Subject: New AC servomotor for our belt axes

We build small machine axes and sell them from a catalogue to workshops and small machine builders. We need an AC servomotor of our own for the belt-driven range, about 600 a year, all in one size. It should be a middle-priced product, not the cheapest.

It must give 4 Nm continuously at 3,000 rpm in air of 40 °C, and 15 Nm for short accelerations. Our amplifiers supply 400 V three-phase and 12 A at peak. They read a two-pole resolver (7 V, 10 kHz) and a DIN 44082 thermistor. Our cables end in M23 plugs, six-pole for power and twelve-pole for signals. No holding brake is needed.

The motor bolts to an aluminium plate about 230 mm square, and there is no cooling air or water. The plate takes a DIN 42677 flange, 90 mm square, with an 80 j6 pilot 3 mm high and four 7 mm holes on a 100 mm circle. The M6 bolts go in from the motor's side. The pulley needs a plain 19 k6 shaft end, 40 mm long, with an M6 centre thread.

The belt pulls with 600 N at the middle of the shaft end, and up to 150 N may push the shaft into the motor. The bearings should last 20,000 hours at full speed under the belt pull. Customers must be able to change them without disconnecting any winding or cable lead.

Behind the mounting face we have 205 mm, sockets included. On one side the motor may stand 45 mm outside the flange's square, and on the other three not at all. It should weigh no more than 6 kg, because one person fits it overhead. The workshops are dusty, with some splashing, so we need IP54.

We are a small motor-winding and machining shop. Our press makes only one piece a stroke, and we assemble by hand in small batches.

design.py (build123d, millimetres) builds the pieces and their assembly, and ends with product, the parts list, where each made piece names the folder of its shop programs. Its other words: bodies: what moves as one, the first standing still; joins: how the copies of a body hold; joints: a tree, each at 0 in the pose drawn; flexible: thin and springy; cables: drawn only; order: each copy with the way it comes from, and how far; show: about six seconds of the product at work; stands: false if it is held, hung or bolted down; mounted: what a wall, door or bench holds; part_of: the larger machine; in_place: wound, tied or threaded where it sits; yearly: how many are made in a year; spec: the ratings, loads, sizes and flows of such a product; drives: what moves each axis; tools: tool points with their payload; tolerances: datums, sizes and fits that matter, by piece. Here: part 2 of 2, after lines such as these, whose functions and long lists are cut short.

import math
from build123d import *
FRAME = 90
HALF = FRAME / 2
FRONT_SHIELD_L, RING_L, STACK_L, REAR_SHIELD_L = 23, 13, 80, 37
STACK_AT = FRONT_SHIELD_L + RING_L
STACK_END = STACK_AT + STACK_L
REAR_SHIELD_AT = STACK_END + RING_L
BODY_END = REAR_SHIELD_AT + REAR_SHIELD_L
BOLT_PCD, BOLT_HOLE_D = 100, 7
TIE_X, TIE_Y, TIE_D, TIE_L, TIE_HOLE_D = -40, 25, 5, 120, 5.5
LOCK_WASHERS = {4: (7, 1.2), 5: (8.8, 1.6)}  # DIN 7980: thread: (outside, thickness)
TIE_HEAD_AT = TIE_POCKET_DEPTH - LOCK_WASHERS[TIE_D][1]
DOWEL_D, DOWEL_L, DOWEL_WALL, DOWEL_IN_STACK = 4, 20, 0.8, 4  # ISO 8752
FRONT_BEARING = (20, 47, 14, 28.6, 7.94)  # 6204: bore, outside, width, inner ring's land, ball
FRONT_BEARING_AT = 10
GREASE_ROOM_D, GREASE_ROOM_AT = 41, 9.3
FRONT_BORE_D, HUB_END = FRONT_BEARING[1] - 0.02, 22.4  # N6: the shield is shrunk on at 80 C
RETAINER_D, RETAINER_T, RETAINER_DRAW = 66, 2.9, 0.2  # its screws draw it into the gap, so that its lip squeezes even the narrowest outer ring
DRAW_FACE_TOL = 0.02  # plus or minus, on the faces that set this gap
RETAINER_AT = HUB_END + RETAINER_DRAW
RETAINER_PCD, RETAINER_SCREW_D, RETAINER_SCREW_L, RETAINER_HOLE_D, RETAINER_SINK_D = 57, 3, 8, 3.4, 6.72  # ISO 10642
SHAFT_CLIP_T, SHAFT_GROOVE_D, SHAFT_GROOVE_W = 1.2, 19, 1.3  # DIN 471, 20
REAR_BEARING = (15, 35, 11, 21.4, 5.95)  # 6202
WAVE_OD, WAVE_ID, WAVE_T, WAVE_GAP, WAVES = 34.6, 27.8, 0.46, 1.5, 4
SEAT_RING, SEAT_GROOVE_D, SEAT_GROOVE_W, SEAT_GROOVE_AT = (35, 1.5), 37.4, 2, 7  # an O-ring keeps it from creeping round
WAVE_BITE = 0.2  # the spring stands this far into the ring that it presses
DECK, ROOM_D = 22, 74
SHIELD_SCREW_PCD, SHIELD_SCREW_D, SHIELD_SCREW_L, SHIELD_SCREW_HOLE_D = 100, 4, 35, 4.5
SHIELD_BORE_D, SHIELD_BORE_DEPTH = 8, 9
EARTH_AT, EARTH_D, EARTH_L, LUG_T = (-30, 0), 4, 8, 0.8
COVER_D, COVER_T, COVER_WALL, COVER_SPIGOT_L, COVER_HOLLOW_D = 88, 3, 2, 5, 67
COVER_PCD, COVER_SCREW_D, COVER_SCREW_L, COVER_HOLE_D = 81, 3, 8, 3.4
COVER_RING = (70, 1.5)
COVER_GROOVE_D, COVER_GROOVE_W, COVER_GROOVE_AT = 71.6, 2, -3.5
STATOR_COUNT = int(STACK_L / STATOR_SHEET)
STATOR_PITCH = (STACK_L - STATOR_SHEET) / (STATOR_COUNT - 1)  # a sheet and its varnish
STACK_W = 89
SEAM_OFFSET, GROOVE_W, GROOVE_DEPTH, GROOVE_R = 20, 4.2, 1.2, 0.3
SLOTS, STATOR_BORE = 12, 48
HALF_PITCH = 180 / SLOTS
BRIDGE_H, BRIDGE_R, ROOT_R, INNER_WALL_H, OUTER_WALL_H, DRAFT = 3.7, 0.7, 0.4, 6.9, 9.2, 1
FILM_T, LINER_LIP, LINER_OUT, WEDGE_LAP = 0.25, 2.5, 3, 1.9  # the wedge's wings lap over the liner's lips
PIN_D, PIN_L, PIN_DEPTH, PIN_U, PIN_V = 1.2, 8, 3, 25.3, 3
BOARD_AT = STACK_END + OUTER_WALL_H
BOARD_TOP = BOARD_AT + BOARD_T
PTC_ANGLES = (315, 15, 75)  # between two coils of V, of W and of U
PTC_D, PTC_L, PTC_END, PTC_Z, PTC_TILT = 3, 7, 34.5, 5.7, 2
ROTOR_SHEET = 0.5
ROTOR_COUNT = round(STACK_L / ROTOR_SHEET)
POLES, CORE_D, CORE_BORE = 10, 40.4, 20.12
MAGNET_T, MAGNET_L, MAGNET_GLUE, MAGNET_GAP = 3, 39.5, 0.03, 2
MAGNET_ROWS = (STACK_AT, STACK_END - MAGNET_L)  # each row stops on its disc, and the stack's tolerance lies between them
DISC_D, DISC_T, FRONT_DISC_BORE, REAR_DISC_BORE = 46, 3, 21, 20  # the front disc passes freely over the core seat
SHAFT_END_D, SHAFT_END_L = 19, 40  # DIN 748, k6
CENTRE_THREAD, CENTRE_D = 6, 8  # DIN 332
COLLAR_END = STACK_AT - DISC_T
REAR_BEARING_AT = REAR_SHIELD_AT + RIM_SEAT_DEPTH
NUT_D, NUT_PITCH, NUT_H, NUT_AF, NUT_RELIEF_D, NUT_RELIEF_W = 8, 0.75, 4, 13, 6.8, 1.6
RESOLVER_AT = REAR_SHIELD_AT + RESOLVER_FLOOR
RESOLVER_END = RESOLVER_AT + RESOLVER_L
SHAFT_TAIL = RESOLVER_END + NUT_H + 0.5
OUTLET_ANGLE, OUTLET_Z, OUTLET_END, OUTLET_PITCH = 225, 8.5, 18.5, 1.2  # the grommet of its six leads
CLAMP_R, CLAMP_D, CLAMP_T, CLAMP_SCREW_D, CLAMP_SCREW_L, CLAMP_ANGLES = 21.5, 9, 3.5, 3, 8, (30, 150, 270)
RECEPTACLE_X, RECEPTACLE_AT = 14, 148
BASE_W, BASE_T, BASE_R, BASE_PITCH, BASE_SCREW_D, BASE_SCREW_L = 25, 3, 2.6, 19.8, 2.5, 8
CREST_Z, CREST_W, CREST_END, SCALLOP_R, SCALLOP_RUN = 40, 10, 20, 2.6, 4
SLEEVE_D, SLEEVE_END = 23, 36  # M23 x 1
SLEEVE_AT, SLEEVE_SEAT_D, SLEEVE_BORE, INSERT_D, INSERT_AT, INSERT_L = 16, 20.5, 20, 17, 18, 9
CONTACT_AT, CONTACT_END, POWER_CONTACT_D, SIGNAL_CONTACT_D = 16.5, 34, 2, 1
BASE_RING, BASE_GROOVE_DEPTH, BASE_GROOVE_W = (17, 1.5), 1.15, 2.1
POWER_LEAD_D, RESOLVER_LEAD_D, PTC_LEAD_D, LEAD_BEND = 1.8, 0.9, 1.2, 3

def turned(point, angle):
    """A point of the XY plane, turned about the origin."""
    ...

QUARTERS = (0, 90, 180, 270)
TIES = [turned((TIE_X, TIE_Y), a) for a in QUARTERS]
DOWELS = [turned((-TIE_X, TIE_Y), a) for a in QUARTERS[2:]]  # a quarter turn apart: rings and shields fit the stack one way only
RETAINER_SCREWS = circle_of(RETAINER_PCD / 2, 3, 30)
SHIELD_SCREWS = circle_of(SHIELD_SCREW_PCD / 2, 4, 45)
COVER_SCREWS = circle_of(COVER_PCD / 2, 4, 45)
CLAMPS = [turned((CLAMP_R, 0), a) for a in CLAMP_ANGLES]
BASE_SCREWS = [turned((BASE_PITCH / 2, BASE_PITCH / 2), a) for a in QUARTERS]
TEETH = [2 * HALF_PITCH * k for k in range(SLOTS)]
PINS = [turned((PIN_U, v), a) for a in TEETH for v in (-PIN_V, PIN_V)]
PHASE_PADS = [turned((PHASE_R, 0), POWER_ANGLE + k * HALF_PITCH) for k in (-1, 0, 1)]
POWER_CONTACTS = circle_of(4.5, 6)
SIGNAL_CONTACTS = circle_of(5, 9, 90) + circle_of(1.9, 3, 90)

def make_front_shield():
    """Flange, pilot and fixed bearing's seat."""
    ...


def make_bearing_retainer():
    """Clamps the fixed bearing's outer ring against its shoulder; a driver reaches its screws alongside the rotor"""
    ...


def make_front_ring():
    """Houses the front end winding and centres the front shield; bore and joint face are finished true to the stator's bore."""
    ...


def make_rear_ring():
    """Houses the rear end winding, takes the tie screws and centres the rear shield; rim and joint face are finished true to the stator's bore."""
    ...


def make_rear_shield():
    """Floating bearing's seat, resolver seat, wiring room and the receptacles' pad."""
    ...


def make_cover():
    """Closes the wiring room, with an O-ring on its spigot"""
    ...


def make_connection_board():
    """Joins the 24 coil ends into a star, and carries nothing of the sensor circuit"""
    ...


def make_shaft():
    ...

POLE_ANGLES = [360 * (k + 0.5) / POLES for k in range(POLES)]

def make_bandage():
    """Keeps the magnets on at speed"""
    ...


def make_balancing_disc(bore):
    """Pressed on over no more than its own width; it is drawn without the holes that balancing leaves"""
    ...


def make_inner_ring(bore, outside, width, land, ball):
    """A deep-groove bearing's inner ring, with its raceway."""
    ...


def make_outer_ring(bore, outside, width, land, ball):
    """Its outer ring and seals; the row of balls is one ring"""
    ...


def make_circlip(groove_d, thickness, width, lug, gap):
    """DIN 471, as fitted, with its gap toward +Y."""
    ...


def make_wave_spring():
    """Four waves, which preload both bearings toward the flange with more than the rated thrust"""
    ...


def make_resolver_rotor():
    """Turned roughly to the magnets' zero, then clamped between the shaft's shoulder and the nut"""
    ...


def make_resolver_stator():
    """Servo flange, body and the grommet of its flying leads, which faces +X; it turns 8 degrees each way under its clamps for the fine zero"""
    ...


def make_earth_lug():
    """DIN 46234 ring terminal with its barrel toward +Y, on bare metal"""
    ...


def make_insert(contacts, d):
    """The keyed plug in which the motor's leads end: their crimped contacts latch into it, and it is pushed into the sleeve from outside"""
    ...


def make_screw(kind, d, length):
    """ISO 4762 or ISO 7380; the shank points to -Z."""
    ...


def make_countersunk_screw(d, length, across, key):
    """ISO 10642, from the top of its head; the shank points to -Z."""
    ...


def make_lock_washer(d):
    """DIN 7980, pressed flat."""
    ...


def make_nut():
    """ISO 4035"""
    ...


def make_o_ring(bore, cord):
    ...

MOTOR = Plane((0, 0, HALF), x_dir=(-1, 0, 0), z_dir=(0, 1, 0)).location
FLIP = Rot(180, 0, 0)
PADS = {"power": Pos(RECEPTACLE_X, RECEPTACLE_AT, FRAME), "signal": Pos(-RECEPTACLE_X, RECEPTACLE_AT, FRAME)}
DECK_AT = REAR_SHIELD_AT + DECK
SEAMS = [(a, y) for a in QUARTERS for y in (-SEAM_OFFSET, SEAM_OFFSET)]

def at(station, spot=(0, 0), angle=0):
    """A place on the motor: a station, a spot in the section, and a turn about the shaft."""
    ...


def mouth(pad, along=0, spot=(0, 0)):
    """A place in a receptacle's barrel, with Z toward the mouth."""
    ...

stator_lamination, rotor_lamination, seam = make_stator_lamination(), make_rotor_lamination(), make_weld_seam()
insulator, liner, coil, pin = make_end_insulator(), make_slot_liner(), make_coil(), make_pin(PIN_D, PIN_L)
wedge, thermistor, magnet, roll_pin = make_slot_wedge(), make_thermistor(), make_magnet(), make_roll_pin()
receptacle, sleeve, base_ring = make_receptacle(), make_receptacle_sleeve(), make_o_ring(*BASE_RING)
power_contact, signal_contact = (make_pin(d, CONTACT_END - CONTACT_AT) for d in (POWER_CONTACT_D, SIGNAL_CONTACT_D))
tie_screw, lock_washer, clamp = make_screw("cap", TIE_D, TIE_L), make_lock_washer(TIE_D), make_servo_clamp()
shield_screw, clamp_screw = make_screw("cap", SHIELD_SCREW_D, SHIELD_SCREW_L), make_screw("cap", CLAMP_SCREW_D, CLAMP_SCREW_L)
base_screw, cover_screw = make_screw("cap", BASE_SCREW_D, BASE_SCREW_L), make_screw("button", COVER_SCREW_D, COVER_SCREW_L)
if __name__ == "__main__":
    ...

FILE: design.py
    retainer_screw = make_countersunk_screw(RETAINER_SCREW_D, RETAINER_SCREW_L, RETAINER_SINK_D, 2)
    assembly = Compound(children=[
        at(0) * make_front_shield(),  # Front shield-1
        at(RETAINER_AT) * make_bearing_retainer(),  # Bearing retainer-1
        *[at(RETAINER_AT + RETAINER_T, p) * retainer_screw for p in RETAINER_SCREWS],  # Retainer screw
        at(FRONT_SHIELD_L) * make_front_ring(),  # Front ring-1
        at(STACK_END) * make_rear_ring(),  # Rear ring-1
        at(REAR_SHIELD_AT) * make_rear_shield(),  # Rear shield-1
        at(BODY_END) * make_cover(),  # Cover-1
        *[at(STACK_AT + k * STATOR_PITCH) * stator_lamination for k in range(STATOR_COUNT)],  # Stator lamination
        *[at(STACK_AT, (STACK_W / 2 - GROOVE_DEPTH, y), a) * seam for a, y in SEAMS],  # Weld seam
        at(STACK_AT) * FLIP * insulator,  # End insulator-1
        at(STACK_END) * insulator,  # End insulator-2
        *[at(STACK_AT - LINER_OUT, angle=a + HALF_PITCH) * liner for a in TEETH],  # Slot liner
        *[at(STACK_AT, angle=a) * coil for a in TEETH],  # Coil
        *[at(STACK_AT - LINER_OUT, angle=a + HALF_PITCH) * wedge for a in TEETH],  # Slot wedge
        *[at(STACK_END + INNER_WALL_H - PIN_DEPTH, p) * pin for p in PINS],  # Terminal pin
        *[at(STACK_END + PTC_Z, (PTC_END, 0), a) * Rot(0, -PTC_TILT, 0) * thermistor for a in PTC_ANGLES],  # Thermistor
        at(BOARD_AT) * make_connection_board(),  # Connection board-1
        *[at(z, p) * roll_pin for z in (STACK_AT + DOWEL_IN_STACK - DOWEL_L, STACK_END - DOWEL_IN_STACK) for p in DOWELS],  # Roll pin
        at(0) * make_shaft(),  # Shaft-1
        *[at(STACK_AT + k * ROTOR_SHEET) * rotor_lamination for k in range(ROTOR_COUNT)],  # Rotor lamination
        at(COLLAR_END) * make_balancing_disc(FRONT_DISC_BORE),  # Front balancing disc-1
        at(STACK_END) * make_balancing_disc(REAR_DISC_BORE),  # Balancing disc-1
        *[at(z, angle=a) * magnet for z in MAGNET_ROWS for a in POLE_ANGLES],  # Magnet
        at(STACK_AT) * make_bandage(),  # Bandage-1
        at(FRONT_BEARING_AT) * make_inner_ring(*FRONT_BEARING),  # Front bearing inner-1
        at(FRONT_BEARING_AT) * make_outer_ring(*FRONT_BEARING),  # Front bearing outer-1
        at(REAR_BEARING_AT) * make_inner_ring(*REAR_BEARING),  # Rear bearing inner-1
        at(REAR_BEARING_AT) * make_outer_ring(*REAR_BEARING),  # Rear bearing outer-1
        at(FRONT_BEARING_AT - SHAFT_CLIP_T) * make_circlip(SHAFT_GROOVE_D, SHAFT_CLIP_T, 2.6, 4, 1.5),  # Shaft circlip-1
        at(REAR_BEARING_AT + REAR_BEARING[2] - WAVE_BITE) * make_wave_spring(),  # Wave spring-1
        at(REAR_SHIELD_AT + SEAT_GROOVE_AT + SEAT_GROOVE_W / 2) * make_o_ring((REAR_BEARING[1] + SEAT_GROOVE_D) / 2 - SEAT_RING[1], SEAT_RING[1]),  # Bearing O-ring-1
        *[at(TIE_HEAD_AT, p) * lock_washer for p in TIES],  # Lock washer
        *[at(TIE_HEAD_AT, p) * FLIP * tie_screw for p in TIES],  # Tie screw
        *[at(BODY_END - SHIELD_BORE_DEPTH, p) * shield_screw for p in SHIELD_SCREWS],  # Shield screw
        at(RESOLVER_AT) * make_resolver_rotor(),  # Resolver rotor-1
        at(RESOLVER_AT, angle=OUTLET_ANGLE) * make_resolver_stator(),  # Resolver stator-1
        at(RESOLVER_END) * make_nut(),  # Resolver nut-1
        *[at(DECK_AT, (CLAMP_R, 0), a) * clamp for a in CLAMP_ANGLES],  # Servo clamp
        *[at(DECK_AT + CLAMP_T, p) * clamp_screw for p in CLAMPS],  # Clamp screw
        at(DECK_AT, EARTH_AT) * make_earth_lug(),  # Earth lug-1
        at(DECK_AT + LUG_T, EARTH_AT) * make_lock_washer(EARTH_D),  # Earth washer-1
        at(DECK_AT + LUG_T + LOCK_WASHERS[EARTH_D][1], EARTH_AT) * make_screw("cap", EARTH_D, EARTH_L),  # Earth screw-1
        *[pad * receptacle for pad in PADS.values()],  # Receptacle
        *[mouth(pad) * sleeve for pad in PADS],  # Receptacle sleeve
        mouth("power", INSERT_AT) * make_insert(POWER_CONTACTS, POWER_CONTACT_D),  # Power insert-1
        mouth("signal", INSERT_AT) * make_insert(SIGNAL_CONTACTS, SIGNAL_CONTACT_D),  # Signal insert-1
        *[mouth("power", CONTACT_AT, p) * power_contact for p in POWER_CONTACTS],  # Power contact
        *[mouth("signal", CONTACT_AT, p) * signal_contact for p in SIGNAL_CONTACTS],  # Signal contact
        *[pad * Pos(0, 0, BASE_GROOVE_DEPTH / 2) * base_ring for pad in PADS.values()],  # Receptacle O-ring
        *[pad * Pos(*p, BASE_T) * base_screw for pad in PADS.values() for p in BASE_SCREWS],  # Receptacle screw
        at(BODY_END + COVER_GROOVE_AT + COVER_GROOVE_W / 2) * make_o_ring((ROOM_D + COVER_GROOVE_D) / 2 - COVER_RING[1], COVER_RING[1]),  # Cover O-ring-1
        *[at(BODY_END + COVER_T, p) * cover_screw for p in COVER_SCREWS],  # Cover screw
    ])


# ======================================================================== Product
def copies(name, count, first=1):
    return [f"{name}-{k}" for k in range(first, first + count)]


def way(angle):
    """The direction away from the shaft at that angle."""
    x, y = turned((1, 0), angle)
    return [-x, 0, y]


def put(names, direction, travel):
    return {"put": [names] if isinstance(names, str) else names, "from": direction, "travel": travel}


FRONT, REAR, ABOVE, BELOW = [0, -1, 0], [0, 1, 0], [0, 0, 1], [0, 0, -1]
STATOR_SHEETS, ROTOR_SHEETS = copies("Stator lamination", STATOR_COUNT), copies("Rotor lamination", ROTOR_COUNT)
MAGNETS, COILS = copies("Magnet", POLES * len(MAGNET_ROWS)), copies("Coil", SLOTS)
SEAM_COPIES, LINERS, PIN_COPIES = copies("Weld seam", len(SEAMS)), copies("Slot liner", SLOTS), copies("Terminal pin", len(PINS))
WEDGES, BEADS, DISCS = copies("Slot wedge", SLOTS), copies("Thermistor", len(PTC_ANGLES)), ["Front balancing disc-1", "Balancing disc-1"]
RETAINER_STEEL, FILM = "free-cutting steel 11SMnPb30", "PET"  # the film is a class F polyester laminate (DMD)
ALUMINIUM, DISC_ALLOY, INSULATOR_PLASTIC, BLACK = "aluminium 6061-T6", "aluminium 7075-T6", "PA6-GF30 V0", "black paint"
STATOR_STEEL, ROTOR_STEEL = "electrical steel M270-35A", "electrical steel M400-50A"
RECEPTACLE, RESOLVER = "M23 angled receptacle housing, 25 mm flange, IP67", "frameless resolver size 15, two-pole, 7 V 10 kHz, 155 C, with PTFE leads"
POWER_INSERT, SIGNAL_INSERT = "M23 power insert, 5 + PE, with 2 mm contacts, 630 V 28 A", "M23 signal insert, 12-pole, with 1 mm contacts, 160 V 7 A"


def lead(d, colour, corners):
    """A wire along corners (x, y, station), bent round each of them."""
    points, through = [at(z, (x, y)).position for x, y, z in corners], []
    headings = [(b - a).normalized() for a, b in zip(points, points[1:])]
    for corner, into, out in zip(points[1:], headings, headings[1:]):
        setback = LEAD_BEND * d * math.tan(math.radians(into.get_angle(out)) / 2)
        through += [(corner - into * setback, into), (corner + out * setback, out)]
    through = [(points[0], headings[0]), *through, (points[-1], headings[-1])]
    return {"d": d, "finish": f"{colour} plastic", "through": [["stator", [round(v, 2) for v in p], [round(v, 3) for v in heading]] for p, heading in through]}


def elbow(pad, contact, station):
    """From a contact's crimp to the corner where its lead goes down the lead hole, at that station."""
    crimp = (MOTOR.inverse() * mouth(pad, CONTACT_AT, contact)).position
    return [tuple(crimp), (crimp.X, crimp.Y, station)]


def polar(radius, angle, station, side=0):
    return (*turned((radius, side), angle), station)


LOW, HIGH = DECK_AT + 1.5, BODY_END - 0.5  # the leads' two levels in the wiring room
HOLE_FOOT, PTC_RISE, PTC_LINK_AT, PTC_RETURN_AT = 32, 38.2, BOARD_TOP + 2.2, BOARD_TOP + 3.6


def power_lead(colour, contact, foot, corners):
    """Down the lead hole to its foot, and on along the corners."""
    return lead(POWER_LEAD_D, colour, [*elbow("power", POWER_CONTACTS[contact], DECK_AT), (foot, HOLE_FOOT, LOW), *corners])


def spare_loop(bottom, pad, lift=0):
    """A phase lead's turn in the wiring room, and its way forward through the window to its pad."""
    return [(*bottom, LOW + lift), (*bottom, HIGH), (*pad, HIGH), (*pad, BOARD_TOP)]


def resolver_lead(colour, contact, lane):
    """From the grommet, the long way round the resolver, and up the lead hole."""
    radius, side = 28.5 + lane * OUTLET_PITCH, (2.5 - lane) * OUTLET_PITCH
    crimp, corner = elbow("signal", SIGNAL_CONTACTS[contact], LOW)
    outlet = [polar(r, OUTLET_ANGLE, RESOLVER_AT + OUTLET_Z, side) for r in (OUTLET_END, radius)]
    foot = (corner[0], math.sqrt(radius ** 2 - corner[0] ** 2), LOW)
    return lead(RESOLVER_LEAD_D, colour, [*outlet, *[polar(radius, a, LOW) for a in range(OUTLET_ANGLE + 30, 410, 30)], foot, corner, crimp])


def bead_tail(angle, side, station):
    """One of a thermistor's two leads, out of the bead and through the board's notch."""
    return [polar(r, angle, z, side * PTC_LEAD_D / 2) for r, z in ((PTC_END, STACK_END + PTC_Z), (PTC_RISE, STACK_END + PTC_Z), (PTC_RISE, station))]


def ptc_lead(tail, window_angle, down, up, contact):
    """From a bead through the signal window, round a spare fold in the wiring room, and up the lead hole."""
    crimp, corner = elbow("signal", SIGNAL_CONTACTS[contact], RECEPTACLE_AT - 2)
    window = [polar(33.5, window_angle, z) for z in (PTC_RETURN_AT, REAR_BEARING_AT + 5)]
    return lead(PTC_LEAD_D, "white", [*tail, *window, (*down, RECEPTACLE_AT), (*down, HIGH - 3), (*up, HIGH - 3), (*up, corner[2]), (corner[0], HOLE_FOOT, corner[2]), corner, crimp])


LUG_BARREL = (EARTH_AT[0], EARTH_AT[1] + 10.5, DECK_AT + 1.8)
WIRES = [
    power_lead("brown", 3, -10.5, spare_loop((-10, 18), PHASE_PADS[0])),
    power_lead("black", 2, -12.8, spare_loop((-13.5, 15.5), PHASE_PADS[1])),
    power_lead("grey", 0, -18, spare_loop((-29, 13.5), PHASE_PADS[2], lift=2)),
    power_lead("#8fb31d", 1, -16, [(-20, 18, LOW), (EARTH_AT[0], 15.5, LOW), LUG_BARREL]),
    *[resolver_lead(colour, contact, lane) for lane, (colour, contact) in enumerate(zip(("red", "black", "yellow", "blue", "white", "orange"), (7, 8, 11, 0, 10, 1)))],
    *[lead(PTC_LEAD_D, "yellow", [*bead_tail(a, 1, PTC_LINK_AT), polar(PTC_RISE, a + 30, PTC_LINK_AT), *bead_tail(b, -1, PTC_LINK_AT)[::-1]]) for a, b in zip(PTC_ANGLES, PTC_ANGLES[1:])],
    ptc_lead([*bead_tail(PTC_ANGLES[0], -1, PTC_RETURN_AT), *[polar(PTC_RISE, a, PTC_RETURN_AT) for a in (350, 25)]], 50, (19.3, 17), (13, 21), 4),
    ptc_lead(bead_tail(PTC_ANGLES[-1], 1, PTC_RETURN_AT), 63, (4, 25), (11, 22.5), 5),
]

product = {
    "name": "AC servomotor, 90 mm flange",
    "yearly": 600,
    "pieces": {
        "Front shield": {"folder": "front_shield", "material": ALUMINIUM, "finish": "aluminium"},
        "Bearing retainer": {"folder": "bearing_retainer", "material": RETAINER_STEEL, "finish": "blackened steel"},
        "Front ring": {"folder": "front_ring", "material": ALUMINIUM, "finish": BLACK},
        "Rear ring": {"folder": "rear_ring", "material": ALUMINIUM, "finish": BLACK},
        "Rear shield": {"folder": "rear_shield", "material": ALUMINIUM, "finish": BLACK},
        "Cover": {"folder": "cover", "material": ALUMINIUM, "finish": BLACK},
        "Stator lamination": {"folder": "stator_lamination", "material": STATOR_STEEL, "finish": BLACK, "inside": "steel"},
        "End insulator": {"folder": "end_insulator", "material": INSULATOR_PLASTIC, "finish": "black plastic"},
        "Slot liner": {"folder": "slot_liner", "material": FILM, "finish": "white plastic", "flexible": True},
        "Slot wedge": {"folder": "slot_wedge", "material": FILM, "finish": "white plastic", "flexible": True},
        "Connection board": {"folder": "connection_board", "material": "FR4", "finish": "green plastic"},
        "Shaft": {"folder": "shaft", "material": "steel C45", "finish": "steel", "threads": [{"male": True, "d": NUT_D, "pitch": NUT_PITCH, "from": [0, 0, SHAFT_TAIL], "to": [0, 0, RESOLVER_END]}]},
        "Rotor lamination": {"folder": "rotor_lamination", "material": ROTOR_STEEL, "finish": "steel"},
        "Front balancing disc": {"folder": "front_balancing_disc", "material": DISC_ALLOY, "finish": "aluminium"},
        "Balancing disc": {"folder": "balancing_disc", "material": DISC_ALLOY, "finish": "aluminium"},
        "Weld seam": {"bought": "TIG filler rod ER70S-6, 1.6 mm, laid as a seam", "material": "mild steel S235", "finish": BLACK, "grams": 1.5},  # only the rod is bought
        "Coil": {"bought": "enamelled copper winding wire 0.75 mm, class F, 50 turns wound in place and impregnated", "material": "copper", "finish": "copper", "grams": 39},  # only the wire is bought
        "Terminal pin": {"bought": f"knurled terminal pin {PIN_D} x {PIN_L}, tinned brass", "material": "brass C260", "finish": "brass", "grams": 0.08},
        "Thermistor": {"bought": "PTC thermistor 130 C, triplet DIN 44082, reinforced insulation of beads and PTFE leads, tested at 4 kV", "finish": "blue plastic", "grams": 0.2},
        "Roll pin": {"bought": f"slotted spring pin ISO 8752 {DOWEL_D} x {DOWEL_L}", "material": "spring steel", "finish": "steel", "grams": 1.2},
        "Magnet": {"bought": f"arc magnet NdFeB N42SH, R23.2 x {MAGNET_T} x {MAGNET_L}, nickel-plated", "material": "NdFeB", "finish": "nickel", "grams": 10.4},
        "Bandage": {"bought": "resin-impregnated glass banding tape, wound in place", "material": "glass fibre", "finish": "#c9b36a plastic", "grams": 6},
        "Front bearing inner": {"bought": "BEARING 6204"},  # 2RS; both bearings are C3, greased for life with polyurea grease
        "Front bearing outer": {"bought": "BEARING 6204"},
        "Rear bearing inner": {"bought": "BEARING 6202"},  # 2Z: it lies shut in at the warm end, and has no rubbing lips
        "Rear bearing outer": {"bought": "BEARING 6202"},
        "Shaft circlip": {"bought": "circlip DIN 471 20 x 1.2", "material": "spring steel", "finish": "blackened steel", "flexible": True, "grams": 1.3},
        "Retainer screw": {"bought": f"ISO10642 M{RETAINER_SCREW_D}x{RETAINER_SCREW_L}"},
        "Bearing O-ring": {"bought": f"O-ring {SEAT_RING[0]} x {SEAT_RING[1]} FKM", "material": "rubber FKM", "finish": "black rubber", "grams": 0.4},
        "Wave spring": {"bought": f"wave spring for a 35 mm bearing, {WAVE_OD} x {WAVE_ID} x {WAVE_T}, four waves, free height 2.6, 200 N at {WAVE_GAP}", "material": "spring steel", "finish": "blackened steel", "flexible": True, "grams": 1.2},
        "Lock washer": {"bought": "spring lock washer DIN 7980 M5", "material": "spring steel", "finish": "blackened steel", "grams": 0.4},
        "Tie screw": {"bought": f"ISO4762 M{TIE_D}x{TIE_L}", "finish": "blackened steel"},
        "Shield screw": {"bought": f"ISO4762 M{SHIELD_SCREW_D}x{SHIELD_SCREW_L}", "finish": "blackened steel"},
        "Resolver rotor": {"bought": RESOLVER, "material": "steel", "finish": "steel", "grams": 25},
        "Resolver stator": {"bought": RESOLVER, "material": "steel", "finish": "aluminium", "grams": 55},
        "Resolver nut": {"bought": f"ISO4035 M{NUT_D}x{NUT_PITCH}"},
        "Servo clamp": {"bought": "servo mount clamp 9 mm for M3", "material": "stainless steel 303", "finish": "steel", "grams": 1},
        "Clamp screw": {"bought": f"ISO4762 M{CLAMP_SCREW_D}x{CLAMP_SCREW_L}"},
        "Earth lug": {"bought": "earth ring terminal DIN 46234 4-1", "material": "copper", "finish": "zinc steel", "grams": 0.7},
        "Earth washer": {"bought": "spring lock washer DIN 7980 M4", "material": "spring steel", "finish": "zinc steel", "grams": 0.2},
        "Earth screw": {"bought": f"ISO4762 M{EARTH_D}x{EARTH_L}"},
        "Receptacle": {"bought": RECEPTACLE, "material": "zinc", "finish": BLACK, "grams": 55},
        "Receptacle sleeve": {"bought": RECEPTACLE, "material": "brass C360", "finish": "aluminium", "grams": 16},
        "Power insert": {"bought": POWER_INSERT, "material": "PA6-GF30 V0", "finish": "#d9741a plastic", "grams": 2.5},
        "Signal insert": {"bought": SIGNAL_INSERT, "material": "PA6-GF30 V0", "finish": "#2f7d4a plastic", "grams": 2.5},
        "Power contact": {"bought": POWER_INSERT, "material": "brass C360", "finish": "brass", "grams": 0.5},
        "Signal contact": {"bought": SIGNAL_INSERT, "material": "brass C360", "finish": "brass", "grams": 0.1},
        "Receptacle O-ring": {"bought": f"ORING {BASE_RING[0]}x{BASE_RING[1]}"},
        "Receptacle screw": {"bought": f"ISO4762 M{BASE_SCREW_D}x{BASE_SCREW_L}", "finish": "blackened steel"},
        "Cover O-ring": {"bought": f"ORING {COVER_RING[0]}x{COVER_RING[1]}"},
        "Cover screw": {"bought": f"ISO7380 M{COVER_SCREW_D}x{COVER_SCREW_L}", "finish": "blackened steel"},
    },
    "bodies": {
        "stator": ["Front shield-1"],
        "rotor": ["Shaft-1", *ROTOR_SHEETS, *DISCS, *MAGNETS, "Bandage-1", "Front bearing inner-1", "Rear bearing inner-1", "Shaft circlip-1", "Resolver rotor-1", "Resolver nut-1"],
    },
    "joints": [{"name": "shaft", "type": "hinge", "on": "stator", "moves": "rotor", "at": [0, FRONT_BEARING_AT, HALF], "axis": FRONT}],
    "joins": [
        *[[sheet, SEAM_COPIES[k % len(SEAMS)], "weld"] for k, sheet in enumerate(STATOR_SHEETS)],  # all eight TIG seams cross every sheet; one is listed for each
        ["End insulator-1", STATOR_SHEETS[0], "glue"],  # impregnating resin, here and on the liners, wedges and thermistors
        ["End insulator-2", STATOR_SHEETS[-1], "glue"],
        *[[film, coil, "glue"] for films in (LINERS, WEDGES) for film, coil in zip(films, COILS)],
        *[[bead, COILS[TEETH.index(a - HALF_PITCH)], "glue"] for bead, a in zip(BEADS, PTC_ANGLES)],
        *[[coil, insulator, "tie"] for coil in COILS for insulator in copies("End insulator", 2)],
        *[[pin, "End insulator-2", "press"] for pin in PIN_COPIES],
        *[[pin, COILS[k // 2], "solder"] for k, pin in enumerate(PIN_COPIES)],
        *[[pin, "Connection board-1", "solder"] for pin in PIN_COPIES],
        *[[pin, ring, "press"] for ring, first in (("Front ring-1", 1), ("Rear ring-1", 3)) for pin in copies("Roll pin", 2, first)],  # each also grips eleven sheets, which aren't listed
        ["Front ring-1", STATOR_SHEETS[0], "glue"],  # heat-cured epoxy, which also seals; the shields' joints have a liquid sealant that isn't listed
        ["Rear ring-1", STATOR_SHEETS[-1], "glue"],
        *[[sheet, "Shaft-1", "glue"] for sheet in ROTOR_SHEETS],  # retaining compound
        *[[name, "Shaft-1", "press"] for name in (*DISCS, "Front bearing inner-1", "Rear bearing inner-1")],
        ["Front bearing outer-1", "Front shield-1", "press"],
        *[[magnet, DISCS[k // POLES], "glue"] for k, magnet in enumerate(MAGNETS)],  # the epoxy lies on the 79 sheets under each magnet; only its end on the disc is listed
        *[[magnet, "Bandage-1", "glue"] for magnet in MAGNETS],
        ["Resolver nut-1", "Shaft-1", "glue"],  # medium thread locker, here and on every screw without a lock washer
        *[[screw, "Front shield-1", "glue"] for screw in copies("Retainer screw", 3)],
        *[[screw, "Rear ring-1", "glue"] for screw in copies("Shield screw", 4)],
        *[[screw, "Rear shield-1", "glue"] for screw in (*copies("Clamp screw", 3), *copies("Receptacle screw", 8), *copies("Cover screw", 4))],
        ["Shaft circlip-1", "Shaft-1", "snap"],
        ["Power insert-1", "Receptacle sleeve-1", "press"],  # both inserts latch in by barbs that aren't drawn
        ["Signal insert-1", "Receptacle sleeve-2", "press"],
    ],
    "drives": [{"joint": "shaft", "by": ["Coil-1", "Magnet-1"], "rated": 4, "peak": 15, "speed": 18000, "brake": False}],  # 3,000 rpm, no gearing
    "tools": [{"on": "Shaft-1", "at": [0, -SHAFT_END_L / 2, HALF], "payload_kg": 61}],  # the load is 600 N of belt pull and no carried mass
    # Supply, fuses, current limit and stop circuit lie in the amplifier, which stands in its own cabinet.
    # Power receptacle: 3 x 400 V, 2.9 A rated when warm, 12 A peak. U, V, W (1 mm2, ETFE, 150 C) are soldered into the board, which leads to the coils;
    #   earth (1 mm2) goes to the lug on the rear shield; the two brake contacts stay free.
    # Signal receptacle: excitation 7 V 10 kHz 40 mA, sine and cosine (the resolver's six leads), and the amplifier's
    #   thermistor input, 2.5 V 2 mA (three beads in series, one in each phase; this circuit has no bare metal near the winding).
    # Every lead is crimped to its contact in a keyed M23 insert; its spare length lets the insert be drawn out of the sleeve.
    "cables": WIRES,
    "order": [
        {"group": "stack", "steps": [
            {"put": STATOR_SHEETS[:1]},
            *[put(sheet, REAR, 5) for sheet in STATOR_SHEETS[1:]],
            *[put(SEAM_COPIES[2 * k:2 * k + 2], way(a), 10) for k, a in enumerate(QUARTERS)],  # welded in place, with the stack pressed to its length
        ]},
        {"put": ["@stack"]},
        put("End insulator-1", FRONT, 15),
        put("End insulator-2", REAR, 15),
        put(LINERS, REAR, 100),
        put(PIN_COPIES, REAR, 15),
        *[{"put": [coil], "in_place": "wound"} for coil in COILS],
        put(WEDGES, FRONT, 100),
        put(BEADS, REAR, 15),
        put("Connection board-1", REAR, 15),  # with its three leads; the winding is then tested at high voltage, impregnated with class F resin and baked
        put("Front ring-1", FRONT, 25),
        put("Rear ring-1", REAR, 35),
        # Once bonded, both rings are finished on a mandrel in the stator's bore, to the length between the shields; then they are pinned.
        put(copies("Roll pin", 2), FRONT, 25),
        put(copies("Roll pin", 2, 3), REAR, 25),
        {"group": "rear shield", "steps": [{"put": ["Rear shield-1"]}, put("Wave spring-1", FRONT, 20), put("Bearing O-ring-1", FRONT, 15)]},
        put("@rear shield", REAR, 45),
        put(copies("Shield screw", 4), REAR, 50),
        {"group": "rotor", "steps": [
            {"put": ["Shaft-1"]},
            put(DISCS[0], REAR, 140),
            {"group": "core", "steps": [{"put": ROTOR_SHEETS[:1]}, *[put(sheet, REAR, 5) for sheet in ROTOR_SHEETS[1:]]]},  # stacked on a keyed mandrel, and pushed from it as one pack
            put("@core", REAR, 135),
            put(DISCS[1], REAR, 55),
            *[put(magnet, way(POLE_ANGLES[k % POLES]), 15) for k, magnet in enumerate(MAGNETS)],
            {"put": ["Bandage-1"], "in_place": "wound"},
            {"group": "fixed bearing", "steps": [{"put": ["Front bearing inner-1", "Front bearing outer-1"]}, put("Bearing retainer-1", REAR, 10)]},
            put("@fixed bearing", FRONT, 70),
            put("Shaft circlip-1", FRONT, 55),
            put("Front shield-1", FRONT, 70),
            put(copies("Retainer screw", 3), REAR, 110),
            put(["Rear bearing inner-1", "Rear bearing outer-1"], REAR, 40),
        ]},
        # The rotor is guided at both ends against its magnets' pull: a mandrel on the shaft's tail runs in a bush in the resolver seat,
        # and the front shield slides on two rods in the tie screws' holes.
        put("@rotor", FRONT, 150),
        put(copies("Lock washer", 4), FRONT, 50),
        put(copies("Tie screw", 4), FRONT, 170),
        put(["Resolver rotor-1", "Resolver stator-1"], REAR, 30),
        put("Resolver nut-1", REAR, 15),
        put(copies("Servo clamp", 3), REAR, 20),
        put(copies("Clamp screw", 3), REAR, 25),
        # The leads come up through the lead holes, and the receptacles go over them.
        *[step for k, pad in enumerate(PADS, 1) for step in (
            {"group": pad, "steps": [{"put": [f"Receptacle-{k}", f"Receptacle sleeve-{k}"]}, put(f"Receptacle O-ring-{k}", BELOW, 5)]},
            put(f"@{pad}", ABOVE, 45),
        )],
        put(copies("Receptacle screw", 8), ABOVE, 50),
        put(["Power insert-1", *copies("Power contact", len(POWER_CONTACTS))], REAR, 25),
        put(["Signal insert-1", *copies("Signal contact", len(SIGNAL_CONTACTS))], REAR, 25),
        put("Earth lug-1", REAR, 20),
        put("Earth washer-1", REAR, 20),
        put("Earth screw-1", REAR, 25),
        {"group": "cover", "steps": [{"put": ["Cover-1"]}, put("Cover O-ring-1", FRONT, 10)]},
        put("@cover", REAR, 25),
        put(copies("Cover screw", 4), REAR, 25),
    ],
    "show": [
        {"move": {"shaft": 90}, "seconds": 0.7},
        {"move": {"shaft": 180}, "seconds": 0.7},
        {"move": {"shaft": 360}, "seconds": 0.9},
        {"move": {"shaft": 0}, "seconds": 1.2},
        {"move": {"shaft": 1440}, "seconds": 2.5, "steady": True},
    ],
    "tolerances": {  # the faces that set the retainer's gap: the seat's floor and the hub from the joint face, and the retainer's face from its lip
        "Front shield": {"features": [{"at": [GREASE_ROOM_D / 2 + 1, 0, FRONT_BEARING_AT], "place": DRAW_FACE_TOL}, {"at": [FRONT_BORE_D / 2 + 2, 0, HUB_END], "place": DRAW_FACE_TOL}]},
        "Bearing retainer": {"features": [{"at": [RETAINER_PCD / 2, 0, 0], "place": DRAW_FACE_TOL}]},
    },
    "stands": False,
    "mounted": ["Front shield-1"],
    "part_of": "machine axis",
    "spec": {
        "grams": 5000,
        "size": [FRAME, SHAFT_END_L + RECEPTACLE_AT + SLEEVE_END, FRAME + CREST_Z],
        "volts": 400, "watts": 1260, "ip": 54,
        "mates": [["Front shield-1", f"PCD {BOLT_PCD}"], ["Shaft-1", f"M{CENTRE_THREAD}"]],
        "loads": [
            {"on": "Shaft-1", "newtons": 600, "way": BELOW, "at": [0, -SHAFT_END_L / 2, HALF]},
            {"on": "Shaft-1", "newtons": 150, "way": REAR, "at": [0, -SHAFT_END_L, HALF]},
            {"joint": "shaft", "newton_metres": 15},
        ],
    },
}
